**Hand-over note, after the visit to the noodle chain**

The customer runs small noodle counters with two cooks each. He wants a collaborative robot arm with its own gripper and noodle basket. It takes a portion from a dispenser, boils it, drains it and tips it into a bowl. Later he will fit tools of his own, pointing any way.

What we agreed:

- Payload 5 kg, tool included, at 900 mm reach, base axis to tool flange. Stations stand all round it.
- Every joint turns at 150°/s or faster.
- Tool flange to ISO 9409-1-50-4-M6.
- The boiling wells take a basket up to 130 mm across and 160 mm deep.
- The base may cover a patch of counter 190 mm across. Four M8 bolts come up through the counter on a 116 mm circle, 90° apart.
- Two fitters carry it in: 30 kg at most, with tool and everything that stays on the counter.
- The cabinet under the counter gives 48 V, 620 W, a fieldbus and a stop circuit. Air at 6 bar is there too.
- Steam, splashes and daily wiping: IP54.
- No fence. Whatever closes on a hand stays under 140 N and 200 N/cm² (ISO/TS 15066).
- After a stop or a power cut neither arm nor basket may drop, and a trapped person must be freed without drive power.
- A failed joint is swapped on site with hand tools.

We expect 600 a year. It is a middle-priced product: the customer compares us with other arms, but he pays for reliability.

We turn, mill and assemble in house. For the rest we have the suppliers any robot builder has: foundries, forges, moulders, sheet-metal and extrusion shops, board assemblers, platers, and dealers in drives, bearings and pneumatics.

The designer's answer:

**What the arm must carry**

The worst case is the arm stretched out level with 5 kg at the flange. The payload alone puts 5 × 9.81 × 0.90 = 44 N m on the shoulder. The arm's own links add about twice that. I estimate 131 N m at the shoulder and 12.8 N m at the first wrist joint, both to be confirmed by weighing the links.

**Six axes, with an offset wrist**

A SCARA arm would carry the basket level, but it cannot point the customer's later tools any way. That takes six axes.

A wrist whose three axes meet in one point is easy to compute, but its drives must be nested or set back in the forearm. I offset the axes by 109 mm instead. Each wrist joint is then the same module.

The links are 427 and 362 mm. With the offset, the last axis lies 427 + 362 + 109 = 898 mm from the shoulder and 109 mm to one side. That is √(898² + 109²) = 904.6 mm from the base axis with the tool pointing down, 923 mm with it turned sideways, away from the arm, and √(894² + 109²) = 900.6 mm with it pointing straight out. A forearm of 357 mm would miss the 900 mm by 4 mm there.

The upper arm stands 140 mm beside the base axis and the forearm lies in line with that axis. This leaves 140 − 44 − 36 = 60 mm between the tubes, so the elbow folds past, to ±160°. The other axes turn ±360°.

**Two sizes of joint**

One size for all six would halve the joints' part list. But the large gear, motor and brake weigh 2.31 kg against 0.59 kg for the small set. Three large sets in the wrist would add 3 × 1.72 × 9.81 × 0.82 = 42 N m, and take the shoulder to 173 N m. So J1 to J3 are large (118 mm across, 147 mm long with cap) and J4 to J6 small (82 × 116 mm).

**Gear, motor and brake**

A planetary gear with 3 arcmin of lash would let the wrist move 0.8 mm at 898 mm, from one joint alone. I buy strain wave units with built-in crossed roller bearings. Holding the 200 teeth and driving from the 202 gives 202/2 = 101:1.

| | Large | Small |
|---|---|---|
| Static load, estimated | 131 N m | 12.8 N m |
| Motor without end, at 70 % efficiency | 2 × 101 × 0.7 = 141 N m | 0.3 × 101 × 0.7 = 21 N m |
| Gear, rated / peak | 87 / 204 N m | 10 / 36 N m |
| Gear's limit for mean torque | 140 N m | 14 N m |
| Brake, at the output | 2.7 × 101 = 273 N m | 0.3 × 101 = 30 N m |

The static loads exceed the gears' rating but not their limits for mean torque. The next gear size would cure that and add mass at every joint. Full stretch with full load is a short part of the cycle, but the gears' life stays open: it has to be worked out from the cycle's mean torque, and J2 or J4 takes the next size if it falls short. The controller must hold acceleration so that J2 stays under 204 N m.

At 180°/s a motor turns at 30 × 101 = 3,030 rpm. J2 lifting full load at that speed needs 131 × 3.14 / 0.7 = 588 W at its motor's shaft, nearly all of the 620 W before the motor's own losses, so moves have to be planned against the supply.

**Housings and links**

A large housing milled from solid needs a block of 118 × 134 × 124 mm, 5.3 kg, most of it turned to chips. At 1,800 of each size a year a gravity die pays. The housings are A356, and seats, sockets and threads are machined. The stator is bonded into a wall about 16 mm thick (4.5 mm at the cable pocket), which carries its heat away. Foot, upper arm, elbow and forearm are A356 castings too.

Stiffness sets the upper arm's size. It is 88 mm across with 4 mm walls. About 100 N m over its 277 mm bends it by 0.4 mrad, or 0.3 mm at the flange. A 60 mm tube with the same wall would bend 3.4 times as much. Stress at 204 N m is 204,000 / 21,200 = 10 MPa in the tube.

The caps are moulded PC-ABS, on a seam slanted by 15°. Their shoulder screws seat on steel pillars, so the plastic is not clamped.

**Couplings that come apart on site**

Bolted flanges would stand out from the tubes and trap dirt. Each coupling is a spigot in an H7 socket with radial countersunk screws, hidden under a silicone band. A pin in a notch clocks it and gives the axis its zero.

On the wide coupling, twelve M4 screws at 3.4 N m pull about 4.2 kN each. Friction then holds 12 × 4.2 × 0.12 × 49 = 296 N m, less what closing the fit costs. The gear's peak is 204 N m, but in an emergency stop the brake can put 273 N m on the coupling. On the forearm's coupling at the elbow eight such screws would hold 8 × 4.2 × 0.12 × 38 = 153 N m by friction, above its static load but below J3's peak, and twelve would leave too little for closing the fit. It has sixteen, which hold 16 × 4.2 × 0.12 × 38 = 306 N m. Both need a test at the brake's load; if the wide one slips, it needs sixteen too.

**Standing on the counter**

The counter bolts come from below. Threads in the foot would mean working under the counter at every removal. A 10 mm stainless plate stays on the counter instead, and the 166 mm foot is screwed to it from above with four M8 on a 144 mm circle.

**Wires inside, air outside**

With the drives in the cabinet, six joints need 6 × 12 = 72 wires through the base. With a drive board in each joint, seven wires run from board to board: two each for 48 V and return, one for brake release, and two for CAN. Beyond the elbow 48 V and return need one each, which leaves five. They twist inside a tube on each joint's axis, 18 mm in bore (10 mm in the wrist).

The gripper's two 4 mm hoses stay outside in a conduit. A leak then cannot blow into a sealed joint, and a worn hose is changed without opening one. Five silicone holders and a gland split the conduit so that J1, J2, J3 and the wrist each have a loop of their own.

**Holding a basket beside a cook's hand**

Air is on site, so the gripper is pneumatic: lighter at the wrist than a motor of equal force. It closes with 130 N a jaw. The most forward face on each finger is a flat ridge of 12 × 11 mm, so a hand feels 130 / 1.32 = 98 N/cm². Without air a spring keeps 40 N, which a hand can open.

That force need not carry the basket by friction. The fingers sit between square shoulders on the grip block, and their ridges lie in grooves that stop it sliding off.

The basket is 116 mm across its lip and 141 mm deep. Its rim hangs 100 mm under the last axis, below the lowest metal of the tool at 72 mm.

**Keeping steam out**

Each moving gap has a rubber lip ring, each coupling an O-ring, and each cap a foam gasket. The gear's grease has its own shaft seal and O-rings.

**Assembly and service**

1. Bond the stator into the housing and the rotor to the shaft.
2. Fit shaft, brake plate and brake from the rear, then seal, gear and output flange from the front.
3. Fit encoder ring, bridge and drive board.
4. Screw foot to plate, then add joints and links outward, drawing each finished harness through.
5. Fit tool board, tool flange and caps, then gripper, conduit and basket.

Of the drive, only stator and rotor are bonded, so gear, seals, bearings and brake can be replaced.

**Check against the brief**

- Reach 900 mm: met, at 923 mm with the tool turned sideways, 904.6 mm with it straight down and 900.6 mm with it straight out.
- Payload 5 kg at the flange: not shown. The estimated loads are over the gears' rated torque at J2 and J4, and only 6 % and 9 % under their mean limits, so the links have to be weighed first and the gears' life worked out, then tested. Further out than the flange the payload is less. The basket's middle is 164 mm out, so what it may carry at full stretch is to be tested.
- Stations all round: met by the joint, as J1 turns ±360°; open for the conduit.
- 150°/s: to be tested for J2 lifting full load, which needs 490 W at its motor's shaft and leaves 130 W for all losses and the other joints. The six open brakes take 3 × 10 + 3 × 5 = 45 W of that, if the release wire is fed from the same supply. If the rest is too little, the customer must be asked for a stronger supply. The speed is agreed for every joint, not for all at once under load, which 620 W cannot feed.
- Flange standard, counter bolts: met, with four M6 on a 50 mm circle and four M8 on a 116 mm circle.
- Well: met in size, 116 × 141 mm. Letting go of the basket on a floor 160 mm down is to be tested. The hose bracket then stays 9 mm clear of the well's edge; with a handle 10 mm shorter it would come about 1 mm below it. The handle must be longer still if the wrist loop, which can hang lower, touches the edge in that test.
- Patch: met by the foot, 166 mm; missed by the conduit, which leaves the counter outside it, 250 mm from the base axis. The hose loop and the supply plug overhang it. Does the customer allow a hole there? If he doesn't, a way out within the patch has to be worked out, which the model doesn't have.
- Mass: met by estimate, arm 23 + tool 1.7 + plate 1.2 = 25.9 kg of the 30 kg.
- 48 V, 620 W: not shown, as J2 alone can ask for 588 W; the controller's planning is to be tested.
- Fieldbus: the arm speaks CAN. Does the cabinet? If not, it needs a gateway.
- IP54: to be tested.
- Hand limits: met at the jaws at 6 bar, 130 N and 98 N/cm². The margin is thin, 130 × 6.4 / 6 = 139 N at 6.4 bar, so a regulator locked at 6 bar comes with the arm and sits ahead of the valves under the counter. Collisions of the arm are sensed from motor current, to be tested. Beside the cooks the controller must keep to the speed at which that test stays within the limits, which may lengthen the cycle.
- Stop and power cut: brakes hold twice the load and the spring holds the upright basket; brake closing time is to be tested. On its side, while tipping, the basket can pry the fingers apart against the spring's 40 N. That has to be worked out, and may call for a stronger spring.
- Freeing a person: a key switch and a 48 V battery for the cabinet come with the arm, and feed one brake at a time; to be tested. The button on each joint lies under its cap, so it is no quick help.
- Joint swap: couplings, caps and plugs come apart with hand tools; to be tested on site.
- Price: not costed; quotes have to be compared with other arms' prices.
- Reliability: not shown; gears, conduit and twisting wires need life tests.

The conduit is the weakest part. Far out in the travel it bends on an estimated 23 to 28 mm, tighter than it likes, and will wear early there. Before release it needs longer loops or a conduit made for that radius. The model shows the planned stations with J1 at 230° to 315° from mid-travel. The controller reaches them the other way round, at 45° to 130°, and that loop still needs a life test. The wrist loop is too short for J4, J5 and J6 at their ends together, and it can hang slightly below the basket's rim. The robot's paths must respect both.

The arm can't be released until the conduit's hole in the counter and the speed beside the cooks are settled, and the other open points above are closed.

design.py (build123d, millimetres) builds the pieces and their assembly, and ends with product, the parts list, where each made piece names the folder of its shop programs. Its other words: bodies: what moves as one, the first standing still; joins: how the copies of a body hold; joints: a tree, each at 0 in the pose drawn; couples: gears, screws, belts and cables; order: each copy with the way it comes from, and how far; show: about six seconds of the product at work; stands: false if it is held, hung or bolted down; mounted: what a wall, door or bench holds; yearly: how many are made in a year; spec: the ratings, loads, sizes and flows of such a product; drives: what moves each axis; tools: tool points with their payload; harnesses: wires and cables with their ends, holds and runs, cut to length; tolerances: datums, sizes and fits that matter, by piece. Part 1 of 3:

FILE: design.py
"""Six-axis collaborative arm, 5 kg at 900 mm, with the gripper and basket of a noodle kitchen."""

import math
from functools import cache
from types import SimpleNamespace as Sizes

from build123d import *
from build123d.topology import SkipClean


# ---------------------------------------------------------------- axes and pose
FOOT_HEIGHT = 58
UPPER_ARM = 427
FOREARM = 362
TOOL_FACE = 105
GAP = 3  # between a housing and the link that it turns
SWING, LEAN, BEND, YAW = 19, 27, 81.5, 20  # J1, J2, J3 and J5; J4 keeps J5 plumb
TRAVEL, ELBOW_TRAVEL, SPEED = 360, 160, 180
POSE = {1: -300, 2: -LEAN, 3: -BEND, 4: 270 - LEAN - BEND, 5: -YAW, 6: 90}
RATIO = 101  # 200 teeth fixed, 202 driving

# ---------------------------------------------------------------- fits and fasteners
PLAY, SPIGOT_PLAY = 0.02, 0.006  # off the radius of a pilot, and of a coupling's g6 spigot
SEAT_PLAY, JOURNAL_PRESS = 0.012, 0.004  # on the radius of a bearing's G6 seat and k5 journal
TUBE_PRESS, TUBE_PLAY = {10: 0.024, 6: 0.019}, 0.005  # on the radius of a cable tube's s6 seat, by that radius, and off its g6 journal
SEAT_PRESS, HUB_PRESS = 0.005, 0.013  # off the radius of the tube bearing's M6 seat, and of the R6 bore of the motor's encoder ring
CAM_PRESS = 0.012  # on the radius of the ground r5 seat in the wave generator's H6 bore
PILOT_FLOAT = 0.6  # before the pilot bearing, whose outer ring slides in the output flange
STACK_PLAY = 0.5  # between the stator's laminations and the brake plate, which seats on the housing alone
LEAD = 0.5  # lead-in chamfer
SNAP = {17.5: (16.95, 2.3, 1.5), 14: (13.5, 2.3, 1.5), 10: (9.6, 1.75, 1.2), 8.5: (8.2, 1.75, 1.2)}  # SW snap rings by shaft radius: groove radius, width, thickness
SNAP_PLAY, SNAP_LAND = 0.05, 1.25  # of a ring in its groove, and the shaft beyond the groove
PITCH = {2.5: 0.45, 3: 0.5, 4: 0.7, 5: 0.8, 6: 1, 8: 1.25}
CLEARANCE = {2.5: 2.9, 3: 3.4, 4: 4.5, 6: 6.6, 8: 9}
CAP_HEAD = {2.5: (4.5, 2), 3: (5.5, 2.5), 4: (7, 3), 6: (10, 5), 8: (13, 6)}  # ISO 4762: head, key
SUNK_HEAD = 2.24  # ISO 10642: head over thread

# Couplings: a spigot in a socket, a pin that clocks it by a notch, and a ring of radial screws under a band
# The screws close the socket on the spigot, so that friction carries the moments: class 10.9, zinc flake coated, 3.4 N m on M4 and 1.4 N m on M3
WIDE = Sizes(name="Wide", r=56, bore=49, inner=42.5, spigot=13, band=12, ring=6.5, screw=4, length=12, count=12, pin=5)
MIDDLE = Sizes(name="Middle", r=44, bore=38, inner=30.5, spigot=13, band=12, ring=6.5, screw=4, length=12, count=16, pin=5)
NARROW = Sizes(name="Narrow", r=39, bore=33, inner=27, spigot=10, band=10, ring=5.5, screw=3, length=10, count=8, pin=4)
DRAW = 0.1  # the spigot's threads lie this much nearer its shoulder than the countersinks, so that the screws draw it home
NOTCH_PLAY = 0.02  # on the width of the pin's notch
PIN_PRESS = 0.02  # off the diameter of the m6 pin's reamed hole
BAND = 1
STRETCH, BAND_STRETCH = 0.3, 0.6  # off the radius of a gap ring's bore, and of a silicone band's, which still grips on a warm joint
HEAD_SINK = 0.1
CORD, CORD_SEAT = 1, 1.4  # an O-ring, and the chamfer at the socket's mouth that it is squeezed into
CORD_GROOVE, CORD_VEE = (1.3, 0.75), 1  # its groove in a face; and the depth of a 90 degree groove, where only a chamfer mill reaches

# ---------------------------------------------------------------- joint modules
# z runs from the housing's output end to the cap
LARGE = Sizes(
    name="Large", r=59, top=147, rim=108, crown=12, branch_z=62, reach=75, blend=4.5, coupling=WIDE,
    cap_wall=2.5, rib_root=0.6, chamber=54.5, pocket=30, pocket_z=55, sleeve=47, hub=26, motor_floor=44,
    flange_floor=-5.5, collar=52, spline_z=(5, 15), spline_r=43, spline_circle=38.5, spline_screw=30, spline_count=16,
    gear_r=55, gear_circle=51, gear_screw=35, screw=4, count=12, mesh_r=31.5, race_r=46, race_z=(16, 36), bulkhead=39,
    spline_seal=67, bulkhead_seal=94, puller=(19.5, 3),  # bores of the grease room's O-rings; circle and size of the cam's puller threads
    shaft_bore=11, cam_seat=14, cam_end=18, flats=26, rotor_seat=19,
    bearing=(17.5, 22, 5), pilot=(12.5, 16, 4), tube_bearing=(10, 13.5, 4), seal=(17.5, 21, 4), tube=(9, 10), tube_seat=12,
    washer=(5, 0.35),  # waves and thickness: 29 N on the shaft's bearings
    stator=(26.5, 42.5), stack=(51, 71), end_turn=6, slots=18, poles=16,
    floor=75, recess=78, plate_top=85, plate_screw=12,
    brake_r=36, brake_h=15, brake_circle=32, brake_screw=(3, 16),
    motor_track=(64, 1.5, 3.6), output_track=(32, 2, 4),  # pole pairs, pole width and track spacing: iC-MU150 and iC-MU200
    bridge=(40, 48.5), bridge_circle=44.5, slot_end=20, pillar_r=44, top_pillar=20, board_r=52, notch=(43, 24), pad=(16, 40), pad_x=-21,
    centre_hole=16, bus_notch=(10.5, 15), bundle=4.5,
    rated=87, peak=204, amps=12.8, phases="UUVVWW", lead_size=18, cut=Sizes(motor=85, brake=56, encoders=38, plugs=(39, 38), wrist=(36, 26)),
)
SMALL = Sizes(
    name="Small", r=41, top=116, rim=89, crown=10, branch_z=53, reach=53, blend=2.5, coupling=NARROW,
    cap_wall=2, rib_root=0.5, chamber=37, pocket=16, pocket_z=41, sleeve=29.5, hub=16.3, motor_floor=31,
    flange_floor=-5, collar=36, spline_z=(3, 9), spline_r=25, spline_circle=22, spline_screw=20, spline_count=8,
    gear_r=35, gear_circle=32, gear_screw=25, screw=3, count=8, mesh_r=17.8, race_r=27, race_z=(12, 24), bulkhead=26.5,
    spline_seal=37, bulkhead_seal=57, puller=(11, 2.5),
    shaft_bore=6.5, cam_seat=8.5, cam_end=12, flats=15.5, rotor_seat=11,
    bearing=(10, 13.5, 4), pilot=(7.5, 10.5, 4), tube_bearing=(6, 9, 4), seal=(10, 13, 4), tube=(5, 6), tube_seat=7.5,
    washer=(3, 0.25),  # 6.5 N
    stator=(15, 25), stack=(36, 50), end_turn=3.5, slots=12, poles=10,
    floor=53, recess=54, plate_top=60, plate_screw=8,
    brake_r=24, brake_h=12, brake_circle=20.5, brake_screw=(2.5, 12),
    motor_track=(64, 1.28, 3.6), output_track=(32, 1.5, 3.6),  # iC-MU and iC-MU150
    bridge=(28.5, 36), bridge_circle=32, slot_end=15.5, pillar_r=30.5, top_pillar=15, board_r=35, notch=(30, 20), pad=(10, 28), pad_x=-14,
    centre_hole=10.5, bus_notch=(6.5, 10), bundle=2.9,
    rated=10, peak=36, amps=2.7, phases="UVW", lead_size=24, cut=Sizes(motor=66, brake=51, encoders=31, plugs=(34, 36), signals=(25, 25)),
)
SLANT = 15  # of the seam under each cap
CAP_DRAFT, CAP_WELL = 1, 3.9
CAP_SHOULDER, CAP_SCREW_HEAD, CAP_THREAD = (4, 2.5), (7, 3), 6  # of the caps' M3 shoulder screws
CAP_HOLE, CAP_PLAY = 4.4, 0.1  # the wells' floors are this much thinner than the shoulders are long, so the screws load only steel
RIB, RIB_DRAFT, RIB_PLAY, RIB_SPIGOT = 1.2, 0.5, 0.15, 3.5  # the cap's ribs end as a spigot in the housing
GASKET, GASKET_SQUEEZED = 4, 2.7  # closed-cell silicone; bridge, board and pillars set the squeeze to 0.3 either way
LAND = 1.5  # between shaft seal and wave washer
WASHER_ROOM = 0.7
PULLER_THREAD = 4.5
TUBE_HUB, TUBE_LIP = 3.5, 1.5  # wall and floor of the cable tube's seat in the flange
COUNTER_PLATE, BRAKE_SINK = 3, 5  # of the brake
HUB = 5  # seat of the motor's encoder ring
RING, READ_GAP = 2, 1.4  # encoder ring, and from it to the board: a 0.9 reader and 0.5 of air
RING_HUB, SET_SCREW = (3, 4), (2.5, 3)  # wall and height of the output ring's hub
BRIDGE_PILOT, BRIDGE_SCREW, BRIDGE_GRIP = 1.5, 20, 15
LEDGE, HEADROOM, ROOF, BOSS = 6.5, 1.8, 4.6, (3.5, 3.2)  # the bridge's seat for the encoder board, and its bosses for the drive board
PLUG_SLOT, WAY_CORNER = 18, 4  # the bridge's slot for the encoder plug, and the corners of its ways
BOARD, STUD, PAD = 1.6, 8, 3.5
BOARD_HOLE, READER_SCREW, READER_THREAD = 3.2, (2.5, 5), HEADROOM + ROOF  # the threads run through the bridge's roof
LEAD_SLOT = 10  # for the motor's leads in the brake plate
PILLAR_TURN, BRIDGE_TURN, PLATE_TURN, BRAKE_TURN = 45, 30, 60, 0  # first hole of each ring

for j in (LARGE, SMALL):
    j.bearing_seat, j.pilot_seat = j.bearing[1] + SEAT_PLAY, j.pilot[1] + SEAT_PLAY
    j.bearing_race = j.bearing[1] - (j.bearing[1] - j.bearing[0]) / 3
    j.bearing_z, j.fixed_z = j.motor_floor - j.bearing[2], j.plate_top - j.bearing[2]
    j.washer_z = j.bearing_z - WASHER_ROOM
    j.seal_z = j.washer_z - LAND - j.seal[2]
    j.cam_z = j.spline_z[0] + 1
    j.cam_groove = j.cam_z - SNAP[j.cam_seat][2] - SNAP_PLAY
    j.pilot_z = j.cam_groove - SNAP_LAND - j.pilot[2]
    j.tube_z = j.pilot_z - PILOT_FLOAT - j.tube_seat
    j.bridge_z = j.plate_top - BRIDGE_PILOT
    j.plate_seat = j.bridge_z - j.screw - 0.2
    j.brake_top = j.plate_top + j.brake_h
    j.shaft_end = j.brake_top + 2
    j.ring_top = j.shaft_end + 0.5 + RING
    j.reader_z = j.ring_top + READ_GAP
    j.roof_z = j.reader_z + BOARD + HEADROOM
    j.board_z = j.roof_z + ROOF + BOSS[1]
    j.boss_z = j.board_z + BOARD + j.top_pillar
    j.gear_thread = j.race_z[0] + j.gear_screw - j.bulkhead + 1.5
    j.plate_thread = j.plate_screw - (j.plate_seat - j.floor) + 1.5

# ---------------------------------------------------------------- links
FOOT_R, FOOT_FLANGE, FOOT_FLARE, FOOT_FLOOR = 83, 18, 64, 6
FOOT_CIRCLE, FOOT_SEAT, FOOT_COUNTERBORE = 72, 11, 14
FOOT_PIN, FOOT_PIN_DEPTH = 6, 8
MOUNT = 10
MOUNT_BORE, COUNTER_CIRCLE = 46, 58
SOCKET_Z, SOCKET_FACE, SOCKET_SPOT, SOCKET_THREAD = 32, 54.5, 26, (20, 1.5)  # M17 power panel socket; the plug on its leads passes the thread's core
EARTH_AT, EARTH_TOP, EARTH_THREAD = (0, -28), 14, 8.5
CLIP_AT, CLIP_TOP, CLIP_REACH, CLIP = (24, 9), 22, 9, (10, 1.2)  # the supply wires' P-clip
WALL = 4
UPPER_R, UPPER_FLARE = 44, 45
FORE_R, FORE_NECK, FORE_FLARE = 36, 22, 18
ELBOW_R = 60  # of the bend's middle line
ARM_PLANE = LARGE.reach + GAP + LARGE.branch_z
WRIST_OFFSET = SMALL.reach + GAP + SMALL.branch_z
UPPER_LENGTH = UPPER_ARM - 2 * LARGE.reach
FORE_START = ELBOW_R + 2
FORE_LENGTH = FOREARM - SMALL.reach - FORE_START

# ---------------------------------------------------------------- tool flange, ISO 9409-1-50-4-M6; z = 0 is its face
TOOL_LENGTH = TOOL_FACE - SMALL.branch_z - GAP
ISO_CIRCLE, ISO_REGISTER, ISO_RECESS, ISO_PIN, ISO_DEPTH, ISO_THREAD = 25, 31.5, 15.75, 6, 6.5, 11
TOOL_ROOM, TOOL_FLOOR, TOOL_WELL, TOOL_WELL_FLOOR = 31, -16, 19.5, -10
PORT_Z, PORT_FACE, PORT_SPOT, PORT_THREAD = -24, 37.5, 14, (10, 1)  # tool socket and button
TOOL_BOARD_R, TOOL_PILLAR_R, TOOL_PILLAR, TOOL_STUD = 30, 15, 10, 5  # the board stands on the last output flange
TOOL_THREAD = TOOL_STUD + 1.5 * PITCH[3]

# ---------------------------------------------------------------- gripper and basket; x is the jaws' travel, y is up
ADAPTER, ADAPTER_CORNER, ADAPTER_SPIGOT, ADAPTER_SEAT, ADAPTER_COUNTERBORE = (76, 52, 13), 4, 4, 6.7, 11
ADAPTER_MIDDLE = 44  # beyond it the plate narrows to the gripper's height
GRIPPER, GRIPPER_HOLES, GRIPPER_SEAT, GRIPPER_THREAD = (96, 34, 43), (66, 24), 28, 8.5
JAW, JAW_RISE, JAW_STROKE, JAW_FORCE = (24, 20, 14), 5, 16, 130  # newtons a jaw, under the 140 that ISO/TS 15066 allows on a hand
AIR_PORTS, FITTING = (-2, -20), 14
# The grip block is an I: the fingers squeeze its web, and square shoulders over and under them take the basket's moments
BLOCK, BLOCK_HOLES, BLOCK_THREAD = (40, 32, 42), 22, 8
WEB, SHOULDER_DEPTH, SHOULDER_PLAY, FLARE, NOSE = 10, 6, 0.2, 30, 8
FINGER, FINGER_WALL, FINGER_HOLES = (25, 18, 48), 8, (12.5, 20)
FINGER_EDGE, FINGER_TIP = 1.5, 6
# A broad, low ridge of each finger lies in a groove across the web. Its flat top, 12 x 11, puts 98 N/cm2 on a hand, against the 200 allowed
RIDGE, RIDGE_RISE, RIDGE_Z, RIDGE_PLAY = 12, 2, 25, (0.1, 0.5)  # play beside it and over it
JAW_DOWEL, JAW_DOWELS, DOWEL_DEPTH = (3, 8), ((4, -5.5), (21, 5.5)), 4.5  # they locate each finger, and are shut in between blind holes
FINGER_X = WEB / 2
JAW_TOP = ADAPTER[2] + GRIPPER[2] + JAW_RISE
HANDLE_Z = JAW_TOP + FINGER[2] + 2
HANDLE, HANDLE_LAP, HANDLE_HEAD = (20, 5), 24, 17
BASKET_R, BASKET_FOOT, BASKET_H, BASKET_NECK, BASKET_LIP, BASKET_WALL, BASKET_CORNER = 53, 47, 140, 30, 4, 1, 5
BASKET_DROP = 100  # of the rim under the last axis; it keeps the hose bracket out of the well
BASKET_Z = HANDLE_Z + 0.2 + BASKET_R
DRAIN, DRAIN_PITCH, DRAIN_RINGS, DRAIN_ROWS, DRAIN_ROW = 2.5, 6.5, 6, 12, 40

# ---------------------------------------------------------------- outer conduit
CONDUIT_BORE, CONDUIT_R = 14, 9.6
LOOP = Sizes(foot=750, shoulder=840, upper_arm=166, elbow=550, forearm=187, wrist=760)
HOSES = {"grip": 125, "release": 160}  # from the gland to the gripper
OUTLET, OUTLET_WAY = [10, 250, 10], [0.25, -0.7, 0.7]  # where the conduit leaves the counter
HOLDER_WIDTH, HOLDER_RISE, HOLDER_WALL, HOLDER_NECK = 20, 29, 5, 16
SHOULDER_HOLDER_WIDTH = 16  # this holder stands behind the shoulder, on its cover band
EYE_SEAT, EYE_PEG, EYE_GLUE, EYE_TILT = 12, (10, 5.5), 0.05, 15  # each eye is bonded into its saddle by a peg, turned so that it points along its loop
STATIONS = [(-95, -8, -70), (135, 56, -30), (125, 208, 45), (-90, 44, 45), (-110, 218, 155)]  # of the holders: round the link, along it, and the turn of the eye
SADDLE, SADDLE_ANGLE = 3, 35
TIE = (7.6, 1.2)
# A block on the adapter's end carries the hanging bracket on its front face, behind the gripper
CARRIER = (14, 40, 15)
CARRIER_FRONT, CARRIER_HOLES, CARRIER_HOLE_Z, CARRIER_SEAT, CARRIER_COUNTERBORE = 9.5, 11, 4, 8, 8
BRACKET, BRACKET_KNEE, BRACKET_LEAF = (32, 3), 25, 50
BRACKET_BEND, BRACKET_BEND_R = 30, 4  # its leaf is bent back, so that the gland points along the wrist's loop
BRACKET_TAB, BRACKET_NECK, BRACKET_CORNER, BRACKET_HOLES, BRACKET_THREAD = 13, 4, 3, 29, 10
GLAND_DROP, GLAND_THREAD, GLAND_STUB, GLAND_R, GLAND_BORE, GLAND_SOCKET = 21, (20, 1.5), 10, 13, 7, 16

# ---------------------------------------------------------------- plugs, from pin 1
POWER_NETS, SIGNAL_NETS = ["+48V", "GND"], ["RELEASE", "CANH", "CANL"]
TRUNK_NETS = ["+48V", "+48V", "GND", "GND", *SIGNAL_NETS]
WRIST_NET = "WRIST_48V"
ENCODER_NETS = ["+5V", "GND", "SCK", "MISO", "MOSI", "CS_MOTOR", "CS_OUTPUT"]
TOOL_NETS = ["RS485_A", "RS485_B", "IN2", "IN1", "+24V", "OUT2", "OUT1", "GND"]
BUTTON_NETS = ["BUTTON", "GND", "LAMP", "GND"]

UP = (Align.CENTER, Align.CENTER, Align.MIN)
DOWN = (Align.CENTER, Align.CENTER, Align.MAX)


# ================================================================ sketches and patterns
def chamfered(corners):
    """A closed outline (r, z); a third number breaks that corner."""
    points = []
    for before, corner, after in zip(corners[-1:] + corners, corners, corners[1:] + corners[:1]):
        if len(corner) == 2:
            points.append(corner)
            continue
        for other in (before, after):
            share = corner[2] / math.dist(corner[:2], other[:2])
            points.append(tuple(a + (b - a) * share for a, b in zip(corner[:2], other[:2])))
    return points


def half_section(points, flowing=(), arcs=()):
    """The face to revolve about Z. From a point in flowing an S-curve runs on to the next, from one in arcs an arc."""
    with BuildSketch(Plane.XZ) as section:
        with BuildLine():
            for a, b in zip(points, points[1:] + points[:1]):
                if a in flowing:
                    third = (b[1] - a[1]) / 3
                    Bezier(a, (a[0], a[1] + third), (b[0], b[1] - third), b)
                elif a in arcs:
                    RadiusArc(a, b, arcs[a])
                else:
                    Line(a, b)
        make_face()
    return section.sketch


def ring_section(r0, r1, z0, z1):
    return half_section([(r0, z0), (r1, z0), (r1, z1), (r0, z1)])


def circle_of(r, count, turn=0.0, z=0.0):
    angles = [math.radians(turn + 360 * k / count) for k in range(count)]
    return [(r * math.cos(a), r * math.sin(a), z) for a in angles]


def frame(origin, x, z):
    return Plane(origin, x_dir=x, z_dir=z).location


def radial(c, turn, rise=0.0):
    """Just under a coupling's band, looking out. The socket's mouth is z = 0, and it opens toward +z."""
    return Rot(0, 0, turn) * Pos(c.r - BAND - HEAD_SINK, 0, rise - c.ring) * Rot(0, 90, 0)


def screw_ring(c, rise=0.0):
    return [radial(c, 360 * (k + 0.5) / c.count, rise) for k in range(c.count)]


def tapped(places, d, depth):
    """Blind threads, down from each place, with the tap drill's run-out."""
    with Locations(*places):
        Cylinder(d / 2, depth, align=DOWN, mode=Mode.SUBTRACT)
        Cylinder((d - PITCH[d]) / 2, depth + 2 * PITCH[d], align=DOWN, mode=Mode.SUBTRACT)


def drilled(places, d, depth):
    with Locations(*places):
        Cylinder(d / 2, depth, align=DOWN, mode=Mode.SUBTRACT)


def socket_holes(c, mouth):
    head, hole = SUNK_HEAD * c.screw / 2 + HEAD_SINK, CLEARANCE[c.screw] / 2
    with Locations(*[mouth * place * Pos(0, 0, HEAD_SINK + 0.1) for place in screw_ring(c)]):
        Cone(hole, head + 0.1, head + 0.1 - hole, align=DOWN, mode=Mode.SUBTRACT)
        Cylinder(hole, c.r - c.bore, align=DOWN, mode=Mode.SUBTRACT)
    drilled([mouth * radial(c, 0) * Pos(0, 0, BAND)], c.pin - PIN_PRESS, c.r - c.bore + 1)


def notch_depth(c):
    return c.spigot - c.ring + c.pin / 2 + 0.5


def spigot_holes(c, mouth):
    drilled([mouth * place for place in screw_ring(c, DRAW)], c.screw, c.r - c.inner)
    with Locations(mouth * Pos((c.bore + c.inner) / 2, 0, -c.spigot)):
        Box(c.bore - c.inner + 1, c.pin + NOTCH_PLAY, notch_depth(c), align=UP, mode=Mode.SUBTRACT)


def socket_corners(c, z, way):
    """Outside to inside, round a socket whose mouth is at z and opens toward way."""
    seat, floor = z - way * c.band, z - way * (c.spigot + 1)
    return [(c.r, seat), (c.r - BAND, seat), (c.r - BAND, z), (c.bore, z, CORD_SEAT), (c.bore, floor)]


def spigot_corners(c, z, way):
    """Shoulder to bore, round a spigot that starts at z and points toward way."""
    return [(c.bore - SPIGOT_PLAY, z), (c.bore - SPIGOT_PLAY, z + way * c.spigot, LEAD), (c.inner, z + way * c.spigot)]


def two_flats(r, across):
    with BuildSketch() as bore:
        Circle(r)
        Rectangle(2 * r + 2, across, mode=Mode.INTERSECT)
    return bore.sketch


def branch_mouth(j):
    return frame((j.reach, 0, j.branch_z), (0, 0, 1), (1, 0, 0))


def seam(j):
    return Plane(Pos(0, 0, j.rim) * Rot(0, -SLANT, 0))


def pillar_places(j, z):
    return circle_of(j.pillar_r, 4, PILLAR_TURN, z)


def plate_places(j, z):
    return circle_of(j.chamber - j.screw - 2, 4, PLATE_TURN, z)


def bridge_places(j, z):
    return circle_of(j.bridge_circle, 4, BRIDGE_TURN, z)


def reader_screw_places(j, z):
    return circle_of(j.bridge[0] - LEDGE / 2 - 0.5, 3, 90, z)


def set_screw_place(j):
    return Pos(0, j.tube[1] + RING_HUB[0], j.ring_top + RING_HUB[1] / 2) * Rot(-90, 0, 0)


def reader_r(track):
    """Midway between a ring's master track and the nonius track inside it."""
    pairs, pole, spacing = track
    return pairs * pole / math.pi - spacing / 2


def brake_places(j, z):
    return circle_of(j.brake_circle, 3, BRAKE_TURN, z)


def grip_places(j, z):
    return [(0, 0, z), (j.notch[0] + j.bus_notch[0] / 2, 0, z)]


def gear_places(j, z):
    return circle_of(j.gear_circle, j.count, 180 / j.count, z)


def spline_places(j, z):
    return circle_of(j.spline_circle, j.spline_count, 0, z)


def puller_places(j, z):
    return circle_of(j.puller[0], 2, 90, z)


def spline_groove(j):
    """Inner and outer radius. The O-ring lies against the outer wall, inside the ring of screws."""
    outer = j.spline_seal / 2 + CORD
    return outer - CORD_GROOVE[0], outer


def bulkhead_groove(j):
    return (j.bulkhead_seal + CORD) / 2


# ================================================================ made pieces of a joint
def housing_skin(j, front, rear, reach):
    """Barrel and branch, blended."""
    with BuildPart() as skin:
        with Locations((0, 0, front)):
            Cylinder(j.r, rear - front, align=UP, rotation=(0, 0, 180))
        with BuildSketch(Plane((0, 0, j.branch_z), x_dir=(0, 0, -1), z_dir=(1, 0, 0))):
            Circle(j.coupling.r)
        extrude(amount=reach)
        fillet([e for e in skin.edges() if e.geom_type not in (GeomType.LINE, GeomType.CIRCLE)], j.blend)
    return skin.part


def branch_room(j, reach):
    """The cored hollow of the branch, with the cable pocket beside the motor and the window behind it."""
    with BuildPart() as room:
        with BuildSketch(Plane.YZ.offset(j.sleeve / 3)):
            with Locations((0, j.branch_z)):
                Circle(j.coupling.bore - 2.5)
        extrude(amount=reach - j.sleeve / 3)
        Cylinder(j.r - 1, j.floor + 3, align=UP, rotation=(0, 0, 180), mode=Mode.SUBTRACT)
        with BuildSketch(Plane.YZ.offset(j.sleeve)):
            with Locations((0, j.pocket_z)):
                RectangleRounded(j.pocket, j.plate_top + 8 - j.pocket_z, 5, align=(Align.CENTER, Align.MIN))
        extrude(amount=j.r - j.sleeve)
    return room.part


def housing_bores(j):
    """Gear seat, hub inside the flexspline, seal seat, land, bearing seat, room for the windings, stator seat, rear chamber."""
    land, stator = j.seal[1] - 0.6, j.stator[1]
    return [
        (0, 0), (j.gear_r + PLAY + LEAD, 0), (j.gear_r + PLAY, LEAD), (j.gear_r + PLAY, j.bulkhead), (j.hub, j.bulkhead), (j.hub, j.seal_z),
        (j.seal[1], j.seal_z, LEAD), (j.seal[1], j.washer_z - LAND), (land, j.washer_z - LAND), (land, j.washer_z),
        (j.bearing_seat, j.washer_z), (j.bearing_seat, j.motor_floor, LEAD), (stator - 1, j.motor_floor), (stator - 1, j.stack[0]),
        (stator + PLAY, j.stack[0]), (stator + PLAY, j.floor, LEAD), (j.chamber, j.floor), (j.chamber, j.top), (0, j.top),
    ]


def housing(j):
    c, skin, room = j.coupling, housing_skin(j, 0, j.top, j.reach), branch_room(j, j.reach)
    with BuildPart() as socket:
        revolve(half_section([(0, 0), (c.bore + CORD_SEAT, 0), (c.bore, -CORD_SEAT), (c.bore, -c.spigot - 1), (0, -c.spigot - 1)]))
        revolve(ring_section(c.r - BAND, c.r + 1, -c.band, 0))
    with BuildPart() as part:
        add(skin)
        split(bisect_by=seam(j), keep=Keep.BOTTOM)
        revolve(half_section(chamfered(housing_bores(j))), mode=Mode.SUBTRACT)
        vee = bulkhead_groove(j)
        revolve(half_section([(vee - CORD_VEE, j.bulkhead), (vee + CORD_VEE, j.bulkhead), (vee, j.bulkhead + CORD_VEE)]), mode=Mode.SUBTRACT)
        add(room, mode=Mode.SUBTRACT)
        add(socket.part.moved(branch_mouth(j)), mode=Mode.SUBTRACT)
        socket_holes(c, branch_mouth(j))
        tapped([Pos(p) * Rot(180, 0, 0) for p in gear_places(j, j.bulkhead)], j.screw, j.gear_thread)
        tapped(plate_places(j, j.floor), j.screw, j.plate_thread)
    return part.part


def cap_dome(j, wall):
    """The cap's outside, or with a wall the room inside it, running on below the seam."""
    taper, low = math.tan(math.radians(CAP_DRAFT)), j.rim - j.r / 2
    with BuildPart() as dome:
        with Locations((0, 0, low)):
            Cone(j.r - wall + (j.rim - low) * taper, j.r - wall - (j.top - wall - j.rim) * taper, j.top - wall - low, align=UP)
        fillet(dome.edges().sort_by(Axis.Z)[-1], j.crown - wall)
    return dome.part


def cap_ribs(j):
    """A pair on each side. They reach past the gasket into the housing's bore, which takes every knock on the cap."""
    dome, side_y, slope = cap_dome(j, j.cap_wall / 2), j.notch[1] / 2 - 1.6, math.tan(math.radians(SLANT))
    inner, reach = j.notch[0] + 1.2, math.sqrt((j.chamber - RIB_PLAY) ** 2 - (side_y + RIB / 2) ** 2)
    with BuildPart() as ribs:
        for place in [Rot(0, 0, turn) * Pos(reach, y, 0) for turn in range(0, 360, 90) for y in (side_y, -side_y)]:
            tip = place * Pos(0, 0, j.rim + place.position.X * slope - RIB_SPIGOT)
            with BuildSketch(Plane(tip)):
                with Locations((inner - reach, 0)):
                    Rectangle(j.r - inner, RIB, align=(Align.MIN, Align.CENTER))
            extrude(amount=j.top - tip.position.Z, taper=-RIB_DRAFT)
            with BuildSketch(Plane(tip * Rot(90, 0, 0))):
                Polygon((-1.2, -1), (9, -1), (9, RIB_SPIGOT + GASKET), (0, RIB_SPIGOT + GASKET), (-0.1, 1.2), align=None)
            extrude(amount=RIB, both=True, mode=Mode.SUBTRACT)
        add(dome, mode=Mode.INTERSECT)
    return ribs.part


def cap_room(j, into_wall=0):
    inside = cap_dome(j, j.cap_wall - into_wall)
    with BuildPart() as room:
        add(inside)
        with Locations(*pillar_places(j, j.boss_z + CAP_PLAY)):
            Cone(CAP_WELL + 1.4 - into_wall, CAP_WELL + 1.6 - into_wall, j.top - j.boss_z, align=UP, mode=Mode.SUBTRACT)
    return room.part


def cap_wells(j):
    with BuildPart() as wells:
        with Locations(*pillar_places(j, j.boss_z + CAP_SHOULDER[1])):
            Cone(CAP_WELL, CAP_WELL + 0.2, j.top - j.boss_z, align=UP)
            Cylinder(CAP_HOLE / 2, CAP_SHOULDER[1] - CAP_PLAY, align=DOWN)
    return wells.part


def cap(j):
    outside, room, ribs, wells = cap_dome(j, 0), cap_room(j), cap_ribs(j), cap_wells(j)
    with BuildPart() as part:
        add(outside)
        add(room, mode=Mode.SUBTRACT)
        split(bisect_by=seam(j).offset(GASKET_SQUEEZED))
        add(ribs)
        fillet(part.edges(Select.NEW).filter_by(lambda edge: edge.length > 2 * RIB), j.rib_root)  # along the ribs' flanks
        add(wells, mode=Mode.SUBTRACT)
    return part.part


def gasket(j):
    stretch = 1 / math.cos(math.radians(SLANT))
    with BuildPart() as part:
        with BuildSketch():
            Ellipse(j.r * stretch, j.r)
            Ellipse(j.chamber * stretch, j.chamber, mode=Mode.SUBTRACT)
        extrude(amount=GASKET)
    return part.part


def gap_ring_profile(j):
    """A V-seal, drawn as moulded: its bore is stretched and bonded onto the collar, and its greased lip bends against the housing."""
    bore, tip, back, bend, lip = j.collar - STRETCH, j.r - 0.8, -1.2, 0.6, 1.45
    root = tip - (bend - back)
    return [(bore, -GAP), (root, -GAP), (root, back), (tip, bend), (tip - lip, bend), (root - lip, back), (bore, back)]


def gap_ring(j):
    with BuildPart() as part:
        revolve(half_section(gap_ring_profile(j)))
    return part.part


def band(c):
    """Drawn unstretched, into the seat that it grips."""
    with BuildPart() as part:
        revolve(ring_section(c.r - BAND - BAND_STRETCH, c.r, -c.band, 0))
    return part.part


def coupling_seal(c):
    centre = CORD_SEAT / (2 + math.sqrt(2))
    with BuildPart() as part:
        with Locations((0, 0, -centre)):
            Torus(c.bore + centre, CORD / 2)
    return part.part


def face_seal(bore):
    with BuildPart() as part:
        Torus((bore + CORD) / 2, CORD / 2)
    return part.part


def output_profile(j):
    """The tube's seat ends on a lip, whose mouth is eased for the wires."""
    c, face, rim, (bore, seat), relief = j.coupling, j.spline_z[0], j.spline_r + 3, j.tube, j.cam_seat + 3
    mouth, pilot_floor, pilot_top = j.tube_z - TUBE_LIP, j.pilot_z - PILOT_FLOAT, j.pilot_z + j.pilot[2]
    return chamfered([
        (bore, mouth, 1), (bore, j.tube_z), (seat, j.tube_z), (seat, pilot_floor, 0.3),
        (j.pilot_seat, pilot_floor), (j.pilot_seat, pilot_top, LEAD), (relief, pilot_top), (relief, face), (j.spline_r + PLAY, face), (j.spline_r + PLAY, face + 2, LEAD),
        (rim, face + 2, LEAD), (rim, -0.5), (j.collar, -0.5, LEAD), (j.collar, -GAP), *spigot_corners(c, -GAP, -1), (c.inner, j.flange_floor),
        (seat + TUBE_HUB, j.flange_floor), (seat + TUBE_HUB, mouth),
    ])


def output_flange(j):
    with BuildPart() as part:
        revolve(Rot(0, 0, 180) * half_section(output_profile(j)))
        revolve(ring_section(*spline_groove(j), j.spline_z[0] - CORD_GROOVE[1], j.spline_z[0]), mode=Mode.SUBTRACT)
        drilled(spline_places(j, j.spline_z[0]), CLEARANCE[j.screw], j.spline_z[0] - j.flange_floor)
        spigot_holes(j.coupling, Pos(0, 0, -GAP))
        if j is SMALL:
            tapped([Pos(0, 0, j.flange_floor) * Rot(180, 0, 0) * Pos(p) for p in tool_pillar_places(0)], 3, TOOL_THREAD)
    return part.part


def tube_profile(j, stock=0):
    """It is pressed into the flange, and runs in the bridge's bearing. stock: what it keeps for grinding."""
    (bore, outer), step, end = j.tube, j.tube_z + j.tube_seat, j.roof_z + ROOF
    seat, journal = outer + TUBE_PRESS[outer] + stock, outer - TUBE_PLAY + stock
    return chamfered([(bore, j.tube_z), (seat, j.tube_z, 0.3 + stock), (seat, step), (journal, step), (journal, end, 0.3 + stock), (bore, end)])


def cable_tube(j):
    with BuildPart() as part:
        revolve(half_section(tube_profile(j)))
    return part.part


def shaft_grooves(j):
    """Shaft radius, front and width of the snap rings' grooves: before the cam, and behind the fixed bearing."""
    return [(r, z, SNAP[r][2] + SNAP_PLAY) for r, z in ((j.cam_seat, j.cam_groove), (j.bearing[0], j.plate_top))]


def shaft_steps(j):
    """Radius and rear end of each step: pilot bearing, cam, seal and floating bearing, rotor, fixed bearing, brake, encoder ring."""
    _, groove, width = shaft_grooves(j)[1]
    return [
        (j.pilot[0], j.pilot_z + j.pilot[2]), (j.cam_seat, j.cam_end), (j.bearing[0], j.motor_floor), (j.rotor_seat, j.stack[0] - 3),
        (j.rotor_seat + 1.5, j.stack[0]), (j.rotor_seat - PLAY, j.fixed_z), (j.bearing[0], groove + width + SNAP_LAND),
        (j.cam_seat, j.shaft_end - HUB), (j.pilot[0], j.shaft_end),
    ]


def shaft_press(j, size, end):
    """What a step has over its size. These steps are ground: the bearings' journals, and the seat whose press carries the cam's torque."""
    return CAM_PRESS if end == j.cam_end else JOURNAL_PRESS if size in (j.pilot[0], j.bearing[0]) else 0


def shaft_profile(j, stock=0):
    """stock: what the ground steps keep for grinding."""
    corners, start = [(j.shaft_bore, j.pilot_z)], j.pilot_z
    for size, end in shaft_steps(j):
        press = shaft_press(j, size, end)
        more = stock + press if press else 0
        r, edge = size + more, 0.25 + more
        corners += [(r, start, edge), (r, end)] if end <= j.stack[0] else [(r, start), (r, end, edge)]
        start = end
    return chamfered(corners + [(j.shaft_bore, j.shaft_end)])


def shaft_flats(j):
    return [(j.pilot_z, j.cam_end), (j.plate_top + COUNTER_PLATE - 0.1, j.shaft_end)]


def motor_shaft(j):
    with BuildPart() as part:
        revolve(half_section(shaft_profile(j)))
        for r, z, width in shaft_grooves(j):
            revolve(ring_section(SNAP[r][0], r + 1, z, z + width), mode=Mode.SUBTRACT)
        for start, end in shaft_flats(j):
            with Locations(*[(0, side * (j.flats / 2 + 2), start) for side in (1, -1)]):
                Box(2 * j.cam_seat, 4, end - start, align=UP, mode=Mode.SUBTRACT)
    return part.part


def plate_profile(j):
    """The fixed bearing lies flush in it, on a lip; the step in its rim is the bridge's pilot."""
    pilot, outer, seat, step, front = j.stator[1] - PLAY, j.chamber - 1, j.bearing_seat, j.bridge[0] - PLAY, j.stack[1] + STACK_PLAY
    return chamfered([
        (seat, j.plate_top, 0.3), (seat, j.fixed_z), (j.bearing_race, j.fixed_z), (j.bearing_race, j.recess), (pilot - 1.3, j.recess), (pilot - 1.3, front),
        (pilot, front, 0.3), (pilot, j.floor), (outer, j.floor, LEAD), (outer, j.bridge_z, LEAD), (step, j.bridge_z), (step, j.plate_top, 0.3),
    ])


def plate_slots(j):
    """Side, inner end and width of the ways for the bus wires and the motor's leads."""
    return [(1, j.sleeve - 1, j.pocket - 3), (-1, j.stator[1] - 9, LEAD_SLOT)]


def brake_plate(j):
    with BuildPart() as part:
        revolve(half_section(plate_profile(j)))
        with BuildSketch(Plane.XY.offset(j.plate_top)):
            for side, inner, width in plate_slots(j):
                with Locations((side * (inner + j.r / 2), 0)):
                    SlotOverall(j.r, width)
        extrude(amount=j.stack[1] - j.plate_top, mode=Mode.SUBTRACT)
        drilled(plate_places(j, j.bridge_z), CLEARANCE[j.screw], j.bridge_z - j.floor)
        drilled(plate_places(j, j.bridge_z), 2 * j.screw, j.bridge_z - j.plate_seat)
        drilled(bridge_places(j, j.bridge_z), 3, j.bridge_z - j.floor)
        drilled(brake_places(j, j.plate_top), j.brake_screw[0], j.plate_top - j.recess)
    return part.part


def bridge_profile(j):
    """One bore takes the plate's pilot and the encoder board, and is turned in one holding with the tube bearing's seat."""
    (inner, outer), seat, ledge, top = j.bridge, j.tube_bearing[1] - SEAT_PRESS, j.reader_z + BOARD, j.roof_z + ROOF
    hole, lip = j.tube_bearing[1] - 1, j.roof_z + j.tube_bearing[2]
    return chamfered([
        (hole, top), (hole, lip), (seat, lip), (seat, j.roof_z, 0.3), (inner - LEDGE, j.roof_z), (inner - LEDGE, ledge), (inner, ledge),
        (inner, j.bridge_z, 0.3), (outer, j.bridge_z), (outer, top),
    ])


def bridge_ways(j):
    """Direction, inner end and width of the ways for the wires: they pass outside the wall that guards the encoder ring."""
    return [*[(turn, j.notch[0], j.notch[1] + 4) for turn in range(0, 360, 90)], (270, j.slot_end, PLUG_SLOT)]


def bridge(j):
    """It stands over the brake, and carries the encoder board and the tube's bearing inside, and the drive board, whose heat it takes, on top."""
    with BuildPart() as part:
        revolve(half_section(bridge_profile(j)))
        with Locations(*pillar_places(j, j.board_z)):
            Cylinder(*BOSS, align=DOWN)
        with BuildSketch(Plane.XY.offset(j.bridge_z)):
            for turn, inner, width in bridge_ways(j):
                with PolarLocations(inner + j.r / 2, 1, turn):
                    RectangleRounded(j.r, width, WAY_CORNER)
        extrude(amount=j.board_z - j.bridge_z, mode=Mode.SUBTRACT)
        with BuildSketch(Plane.XY.offset(j.bridge_z)):
            for turn, _, width in bridge_ways(j)[:2]:
                Rectangle(2 * j.r, width, rotation=turn)
        extrude(amount=j.brake_h, mode=Mode.SUBTRACT)
        with Locations(*bridge_places(j, j.roof_z + ROOF)):
            CounterBoreHole(CLEARANCE[3] / 2, 3, j.roof_z + ROOF - j.bridge_z - BRIDGE_GRIP)
        tapped(pillar_places(j, j.board_z), 3, STUD)
        drilled([Pos(p) * Rot(180, 0, 0) for p in reader_screw_places(j, j.reader_z + BOARD)], READER_SCREW[0], READER_THREAD)
    return part.part


def drive_board(j):
    """Notches: brake at +y, motor at -x, encoders at -y. The bus passes a grommet in the middle, and one in a notch at +x; both openings take its plugs."""
    with BuildPart() as part:
        with BuildSketch():
            Circle(j.board_r)
            with PolarLocations(j.notch[0] + 10, 3, 90, 270):
                RectangleRounded(20, j.notch[1], 1, mode=Mode.SUBTRACT)
            Circle(j.centre_hole / 2, mode=Mode.SUBTRACT)
            with Locations((j.notch[0] + 10, 0)):
                RectangleRounded(20, j.bus_notch[1], 1, mode=Mode.SUBTRACT)
        extrude(amount=BOARD)
        drilled(pillar_places(j, BOARD), BOARD_HOLE, BOARD)
    return part.part


def encoder_board(j):
    with BuildPart() as part:
        with BuildSketch():
            Circle(j.bridge[0] - 0.05)
            Circle(j.tube[1] + RING_HUB[0] + 0.6, mode=Mode.SUBTRACT)
        extrude(amount=BOARD)
        drilled(reader_screw_places(j, BOARD), CLEARANCE[READER_SCREW[0]], BOARD)
    return part.part


# ================================================================ bought parts of a joint
def flexspline(j):
    r, front = j.mesh_r, j.spline_z[0] + 0.5
    with BuildPart() as part:
        revolve(half_section([
            (r - 0.7, front), (r, front), (r, j.bulkhead - 1.5), (j.race_r + 1, j.bulkhead - 1.5), (j.race_r + 1, j.race_z[1]), (j.gear_r, j.race_z[1]),
            (j.gear_r, j.bulkhead), (j.race_r + 1, j.bulkhead), (j.race_r + 1, j.bulkhead - 0.8), (r - 0.7, j.bulkhead - 0.8),
        ]))
        drilled(gear_places(j, j.bulkhead), CLEARANCE[j.screw], 4)
    return part.part


def circular_spline(j):
    with BuildPart() as part:
        revolve(half_section(chamfered([(j.mesh_r + 0.2, j.spline_z[0]), (j.spline_r, j.spline_z[0], LEAD), (j.spline_r, j.spline_z[1]), (j.mesh_r + 0.2, j.spline_z[1])])))
        drilled(spline_places(j, j.spline_z[1]), CLEARANCE[j.screw], j.spline_z[1])
    return part.part


def wave_generator(j):
    """It is pressed onto the shaft, and holds three times the motor's peak torque at the least press; the flats only back that up."""
    front, rear, r = j.cam_z, j.spline_z[1], j.mesh_r - 0.8
    with BuildPart() as part:
        revolve(half_section([(0, front), (r, front), (r, rear), (j.cam_seat + 3, rear), (j.cam_seat + 3, j.cam_end), (0, j.cam_end)]))
        extrude(two_flats(j.cam_seat, j.flats + 2 * PLAY), amount=j.cam_end, mode=Mode.SUBTRACT)
        drilled([Pos(p) * Rot(180, 0, 0) for p in puller_places(j, front)], j.puller[1], PULLER_THREAD)
    return part.part


def roller_outer(j):
    (front, rear), r = j.race_z, j.race_r + 0.05
    middle = (front + rear) / 2
    with BuildPart() as part:
        revolve(half_section([(r, front), (j.gear_r, front), (j.gear_r, rear), (r, rear), (r, middle + 2), (r + 2, middle), (r, middle - 2)]))
        drilled(gear_places(j, rear), CLEARANCE[j.screw], rear)
    return part.part


def roller_inner(j):
    front, rear, r, middle = j.spline_z[1], j.race_z[1] - 0.5, j.race_r, sum(j.race_z) / 2
    with BuildPart() as part:
        revolve(half_section([(j.mesh_r + 1, front), (r, front), (r, middle - 2), (r + 2, middle), (r, middle + 2), (r, rear), (j.mesh_r + 1, rear)]))
        drilled(spline_places(j, front + 3 * j.screw), j.screw, 3 * j.screw)
    return part.part


def stator(j):
    (bore, outer), (front, rear) = j.stator, j.stack
    coil = 2 * (bore + 1) * math.tan(math.pi / j.slots) - 0.6
    with BuildPart() as part:
        revolve(ring_section(bore, outer, front, rear))
        with Locations((0, 0, (front + rear) / 2)):
            with PolarLocations((bore + outer) / 2 - 0.5, j.slots):
                Box(outer - bore - 3, coil, rear - front + 2 * j.end_turn)
            with PolarLocations(bore, j.slots, 180 / j.slots):
                Box(2, 1.5, rear - front, mode=Mode.SUBTRACT)
    return part.part


def rotor(j):
    outer = j.stator[0] - 0.5
    with BuildPart() as part:
        revolve(ring_section(j.rotor_seat, outer, *j.stack))
        with Locations((0, 0, j.stack[0])):
            with PolarLocations(outer, j.poles):
                Box(3.6, 1.5, j.stack[1] - j.stack[0], align=UP, mode=Mode.SUBTRACT)
    return part.part


def brake_body(j):
    """Counter plate, which also shuts in the fixed bearing; three spacers; and the armature with its coil and springs."""
    z, size = j.plate_top + COUNTER_PLATE, j.brake_screw[0]
    with BuildPart() as part:
        revolve(ring_section(j.bearing_race, j.brake_r, j.plate_top, z))
        revolve(ring_section(j.cam_seat + 2.5, j.brake_r, z + 2.2, j.brake_top))
        with Locations(*brake_places(j, z)):
            Cylinder(2.6, 2.2, align=UP)
        drilled(brake_places(j, j.brake_top), CLEARANCE[size], j.brake_h)
        drilled(brake_places(j, j.brake_top), 2 * size, BRAKE_SINK)
    return part.part


def brake_disc(j):
    z, hub, outer = j.plate_top + COUNTER_PLATE + 0.1, j.cam_seat + 2, j.brake_circle - 3.2
    with BuildPart() as part:
        revolve(half_section([(0, z), (outer, z), (outer, z + 2), (hub, z + 2), (hub, z + 5), (0, z + 5)]))
        extrude(two_flats(j.cam_seat + PLAY, j.flats + 2 * PLAY), amount=j.top, mode=Mode.SUBTRACT)
    return part.part


def motor_ring(j):
    inner, outer = (reader_r(j.motor_track) + side * j.motor_track[2] for side in (-1, 1))
    bore, front, back = j.pilot[0] - HUB_PRESS, j.shaft_end - HUB, j.brake_top + 0.5
    with BuildPart() as part:
        revolve(half_section([(bore, front), (bore + 2, front), (bore + 2, back), (outer, back), (outer, j.ring_top), (inner, j.ring_top), (inner, j.shaft_end), (bore, j.shaft_end)]))
    return part.part


def output_ring(j):
    """It is set flush with the motor's ring before its screw is tightened, so the gear's height has no share in the readers' gap."""
    bore, hub, outer = j.tube[1], j.tube[1] + RING_HUB[0], reader_r(j.output_track) + j.output_track[2]
    with BuildPart() as part:
        revolve(half_section([(bore, j.ring_top - RING), (outer, j.ring_top - RING), (outer, j.ring_top), (hub, j.ring_top), (hub, j.ring_top + RING_HUB[1]), (bore, j.ring_top + RING_HUB[1])]))
        drilled([set_screw_place(j)], SET_SCREW[0], RING_HUB[0] + 1)
    return part.part


def snap_ring(r):
    groove, width, thick = SNAP[r]
    with BuildPart() as part:
        revolve(ring_section(groove, groove + width, 0, thick))
        with Locations((0, r, 0)):
            Box(3, r, 3 * thick, mode=Mode.SUBTRACT)
    return part.part


def gap_pad(j):
    """As sold; the drive board's power stage is pressed into it."""
    with BuildPart() as part:
        Box(*j.pad, PAD, align=UP)
    return part.part


def inner_ring(bore, outer, width):
    race, middle = bore + (outer - bore) / 3, width / 2
    with BuildPart() as part:
        revolve(half_section(chamfered([(bore, 0, 0.2), (race, 0), (race, middle - 0.8), (race - 0.4, middle), (race, middle + 0.8), (race, width), (bore, width, 0.2)])))
    return part.part


def outer_ring(bore, outer, width):
    """With the balls and seals, which stand back from the faces."""
    inside, race = bore + (outer - bore) / 3 + PLAY, outer - (outer - bore) / 3
    with BuildPart() as part:
        revolve(half_section(chamfered([
            (inside, 0.4), (race, 0.4), (race, 0), (outer, 0, 0.3), (outer, width, 0.3), (race, width), (race, width - 0.4), (inside, width - 0.4),
            (inside, width / 2 + 0.8), (inside - 0.4, width / 2), (inside, width / 2 - 0.8),
        ])))
    return part.part


def lip_seal(j):
    """As sold: the rubber case is over its seat's size, the lip under the shaft's."""
    shaft, outer, width = j.seal[0] - 0.25, j.seal[1] + 0.1, j.seal[2]
    with BuildPart() as part:
        revolve(half_section([(outer, 0), (outer, width), (shaft + 0.8, width), (shaft, 1.2), (shaft, 0.6), (shaft + 1, 0.6), (shaft + 1.6, width - 1), (outer - 1, width - 1), (outer - 1, 0)]))
    return part.part


def wave_washer(j):
    """One turn, with a gap. It is 1.5 high when free, and drawn 0.15 into the bearing and the housing"""
    r, strip = j.bearing[1] - 0.9, (1.2, j.washer[1])
    rise = (WASHER_ROOM - strip[1]) / 2 + 0.15
    with BuildPart() as part:
        for turn in range(5, 360, 10):
            with BuildSketch(Rot(0, 0, turn) * Pos(r, 0, WASHER_ROOM / 2 + rise * math.cos(math.radians(j.washer[0] * turn))) * Rot(90, 0, 0)):
                Rectangle(*strip)
        loft()
    return part.part

def cable_grip(hole, bundle):
    """A split grommet in a board, put round the wires once their plugs are through. It keeps the twist off the plugs."""
    bore, neck, lip = bundle / 2, hole / 2, hole / 2 + 1
    with BuildPart() as part:
        revolve(half_section([(bore, -1.5), (lip, -1.5), (lip, 0), (neck, 0), (neck, BOARD), (lip, BOARD), (lip, BOARD + 1.5), (bore, BOARD + 1.5)]))
    return part.part


def edge_grip(j):
    """The same for the bus notch. Its lips hold the board on three sides, and the housing's wall keeps it in."""
    with BuildPart() as part:
        with BuildSketch():
            RectangleRounded(*j.bus_notch, 1)
        extrude(amount=BOARD)
        with BuildSketch(Plane.XY.offset(-1.5), Plane.XY.offset(BOARD)):
            with Locations((-0.5, 0)):
                RectangleRounded(j.bus_notch[0] + 1, j.bus_notch[1] + 2, 1)
        extrude(amount=1.5)
        Hole(j.bundle / 2)
    return part.part


def pillar(length, stud):
    with BuildPart() as part:
        with BuildSketch():
            RegularPolygon(2.5, 6, major_radius=False)
        extrude(amount=length)
        Cylinder(1.5, stud, align=DOWN)
        drilled([(0, 0, length)], 3, 8)
    return part.part


def pillar_threads(length, stud):
    return [thread(3, (0, 0, 0), (0, 0, -stud), male=True), thread(3, (0, 0, length), (0, 0, length - 8))]


def thread(d, start, end, male=False, pitch=None):
    return {"male": male, "d": d, "pitch": pitch or PITCH[d], "from": list(start), "to": list(end)}


@cache
def cap_screw(d, length):
    head, key = CAP_HEAD[d]
    with BuildPart() as part:
        revolve(half_section(chamfered([(0, -length), (d / 2, -length, 0.12 * d), (d / 2, 0), (head / 2, 0), (head / 2, d, 0.1 * d), (0, d)])))
        with BuildSketch(Plane.XY.offset(d)):
            RegularPolygon(key / 2, 6, major_radius=False)
        extrude(amount=-0.55 * d, mode=Mode.SUBTRACT)
    return part.part


@cache
def sunk_screw(d, length):
    head = SUNK_HEAD * d / 2
    with BuildPart() as part:
        revolve(half_section(chamfered([(0, -length), (d / 2, -length, 0.1 * d), (d / 2, d / 2 - head), (head, 0), (0, 0)])))
        with BuildSketch():
            RegularPolygon((d + 1) / 4, 6, major_radius=False)
        extrude(amount=-0.45 * d, mode=Mode.SUBTRACT)
    return part.part


def shoulder_screw():
    """The O-ring lies in a groove under its head, and is not drawn"""
    (shoulder, length), (head, height) = CAP_SHOULDER, CAP_SCREW_HEAD
    tip = -length - CAP_THREAD
    with BuildPart() as part:
        revolve(half_section(chamfered([(0, tip), (1.5, tip, 0.35), (1.5, -length), (shoulder / 2, -length), (shoulder / 2, 0), (head / 2, 0), (head / 2, height, 0.3), (0, height)])))
        with BuildSketch(Plane.XY.offset(height)):
            RegularPolygon(1, 6, major_radius=False)
        extrude(amount=-2, mode=Mode.SUBTRACT)
    return part.part


def thin_head_screw(d, length):
    with BuildPart() as part:
        revolve(half_section(chamfered([(0, -length), (d / 2, -length, 0.12 * d), (d / 2, 0), (d, 0), (d, 0.8, 0.2), (0, 0.8)])))
        with BuildSketch(Plane.XY.offset(0.8)):
            RegularPolygon(0.3 * d, 6, major_radius=False)
        extrude(amount=-0.7, mode=Mode.SUBTRACT)
    return part.part


def set_screw(d, length):
    with BuildPart() as part:
        revolve(half_section(chamfered([(0, -length), (d / 2, -length, 0.12 * d), (d / 2, 0), (0, 0)])))
        with BuildSketch():
            RegularPolygon(d / 4, 6, major_radius=False)
        extrude(amount=-1.2, mode=Mode.SUBTRACT)
    return part.part


# ================================================================ links
FOOT_MOUTH = Pos(0, 0, FOOT_HEIGHT)
FOOT_PORT = frame((SOCKET_FACE, 0, SOCKET_Z), (0, 1, 0), (1, 0, 0))
FOOT_ROOM = [(WIDE.bore - 2.5, FOOT_HEIGHT - WIDE.spigot - 1), (WIDE.bore - 4, FOOT_FLOOR), (0, FOOT_FLOOR)]
FOOT_BOSSES = [(*EARTH_AT, EARTH_TOP), (*CLIP_AT, CLIP_TOP)]
FOOT_NECK = (WIDE.r, FOOT_HEIGHT - WIDE.band - 4)
FOOT_SWEEP = ((FOOT_NECK[1] - FOOT_FLANGE) ** 2 + (FOOT_FLARE - WIDE.r) ** 2) / (2 * (FOOT_FLARE - WIDE.r))


def foot_profile():
    return chamfered([(0, 0), (FOOT_R, 0, LEAD), (FOOT_R, FOOT_FLANGE, 1.5), (FOOT_FLARE, FOOT_FLANGE), FOOT_NECK, *socket_corners(WIDE, FOOT_HEIGHT, 1), *FOOT_ROOM])


def foot_bosses(stock=0):
    with BuildPart() as bosses:
        for x, y, top in FOOT_BOSSES:
            with Locations((x, y, FOOT_FLOOR)):
                Cone(6 + (top - FOOT_FLOOR) / 8, 6 - stock / 8, top + stock - FOOT_FLOOR, align=UP)
    return bosses.part


def make_cable_clip():
    """Its screw's hole is at the origin, and the wires run along x."""
    (width, thick), r = CLIP, LARGE.bundle / 2
    with BuildPart() as part:
        with BuildSketch(Plane.YZ):
            with Locations((-CLIP_REACH, 0)):
                Rectangle(CLIP_REACH + width / 2, 2 * thick, align=Align.MIN)
            with Locations((-CLIP_REACH, r + thick)):
                Circle(r + thick)
                Circle(r, mode=Mode.SUBTRACT)
        extrude(amount=width / 2, both=True)
        drilled([(0, 0, 2 * thick)], CLEARANCE[4], 2 * thick)
    return part.part


def make_foot():
    bosses = foot_bosses()
    with BuildPart() as part:
        revolve(Rot(0, 0, 180) * half_section(foot_profile(), arcs={(FOOT_FLARE, FOOT_FLANGE): FOOT_SWEEP}))
        fillet([e for e in part.edges().filter_by(GeomType.CIRCLE) if abs(e.center().Z - FOOT_FLOOR) < 0.01], 4)
        add(bosses)
        tapped(FOOT_BOSSES, 4, EARTH_THREAD)
        with Locations(*circle_of(FOOT_CIRCLE, 4, 45, FOOT_FLANGE)):
            CounterBoreHole(CLEARANCE[8] / 2, FOOT_COUNTERBORE / 2, FOOT_FLANGE - FOOT_SEAT)
        drilled(circle_of(FOOT_CIRCLE, 2, 90, FOOT_PIN_DEPTH), FOOT_PIN + 0.1, FOOT_PIN_DEPTH)
        with Locations(FOOT_PORT):
            Cylinder(SOCKET_SPOT / 2, 15, align=UP, mode=Mode.SUBTRACT)
        drilled([FOOT_PORT], SOCKET_THREAD[0], 14)
        socket_holes(WIDE, FOOT_MOUTH)
    return part.part


def mounting_threads(z):
    """For the foot's screws, and for the bolts that come up through the counter."""
    return circle_of(FOOT_CIRCLE, 4, 45, z) + circle_of(COUNTER_CIRCLE, 4, 0, z)


def make_mounting_plate():
    with BuildPart() as part:
        with BuildSketch():
            Circle(FOOT_R)
            Circle(MOUNT_BORE, mode=Mode.SUBTRACT)
        extrude(amount=MOUNT)
        drilled(mounting_threads(MOUNT), 8, MOUNT)
        drilled(circle_of(FOOT_CIRCLE, 2, 90, MOUNT), FOOT_PIN, MOUNT)
    return part.part


def dowel(d, length):
    with BuildPart() as part:
        Cylinder(d / 2, length, align=UP)
        chamfer(part.edges().filter_by(GeomType.CIRCLE), LEAD)
    return part.part


UPPER_MOUTHS = [Pos(), Pos(0, 0, UPPER_LENGTH) * Rot(180, 0, 0)]


def upper_arm_lines():
    """Outside and inside, each from the shoulder to the elbow."""
    end = UPPER_LENGTH
    outside = [(WIDE.r, 0), (UPPER_R, UPPER_FLARE), (UPPER_R, end - UPPER_FLARE), (WIDE.r, end)]
    half = [(WIDE.inner, 3), (WIDE.inner + 3.5, 14), (UPPER_R - WALL, UPPER_FLARE - 2)]
    return outside, half + [(r, end - z) for r, z in half[::-1]]


def flowing(*lines):
    return [a for line in lines for a, b in zip(line, line[1:]) if a[0] != b[0]]


def make_upper_arm():
    outside, inside = upper_arm_lines()
    corners = [*spigot_corners(WIDE, 0, -1)[::-1], *outside, *spigot_corners(WIDE, UPPER_LENGTH, 1), *inside[::-1]]
    with BuildPart() as part:
        revolve(half_section(chamfered(corners), flowing(outside, inside[::-1])))
        for mouth in UPPER_MOUTHS:
            spigot_holes(WIDE, mouth)
    return part.part


ELBOW_MOUTH = frame((LARGE.reach, 0, 0), (0, 0, 1), (1, 0, 0))
FORE_MOUTH = Pos(0, 0, FORE_START) * Rot(180, 0, 0)
WRIST_MOUTH = Pos(0, 0, FORE_LENGTH) * Rot(0, 180, 0)


def elbow_bend(start, end, swell=0.0):
    """A quarter bend whose radius runs smoothly from start, at the joint, to end, at the forearm."""
    with BuildPart() as bend:
        for k in range(9):
            t, a = k / 8, math.radians(90 * k / 8)
            centre = (ELBOW_R * (1 - math.sin(a)), 0, ELBOW_R * (1 - math.cos(a)))
            with BuildSketch(Plane(centre, x_dir=(math.sin(a), 0, math.cos(a)), z_dir=(-math.cos(a), 0, math.sin(a)))):
                Circle(start + (end - start) * t * t * (3 - 2 * t) + swell * math.sin(math.pi * t * t))
        loft()
    return bend.part


def elbow_room():
    return elbow_bend(WIDE.bore - 2.5, MIDDLE.inner, 7)


def make_elbow():
    outside, room = elbow_bend(WIDE.r, MIDDLE.r), elbow_room()
    with BuildPart() as socket:
        back, throat = ELBOW_R - LARGE.reach, WIDE.bore - 2.5
        revolve(half_section(chamfered([(throat, back), (WIDE.r, back), *socket_corners(WIDE, 0, 1), (throat, -WIDE.spigot - 1)])))
    with BuildPart() as part:
        add(outside)
        add(room, mode=Mode.SUBTRACT)
        add(socket.part.moved(ELBOW_MOUTH))
        revolve(half_section(chamfered([(MIDDLE.inner, ELBOW_R), (MIDDLE.r, ELBOW_R), (MIDDLE.r, FORE_START), *spigot_corners(MIDDLE, FORE_START, 1)])))
        socket_holes(WIDE, ELBOW_MOUTH)
        spigot_holes(MIDDLE, FORE_MOUTH)
    return part.part
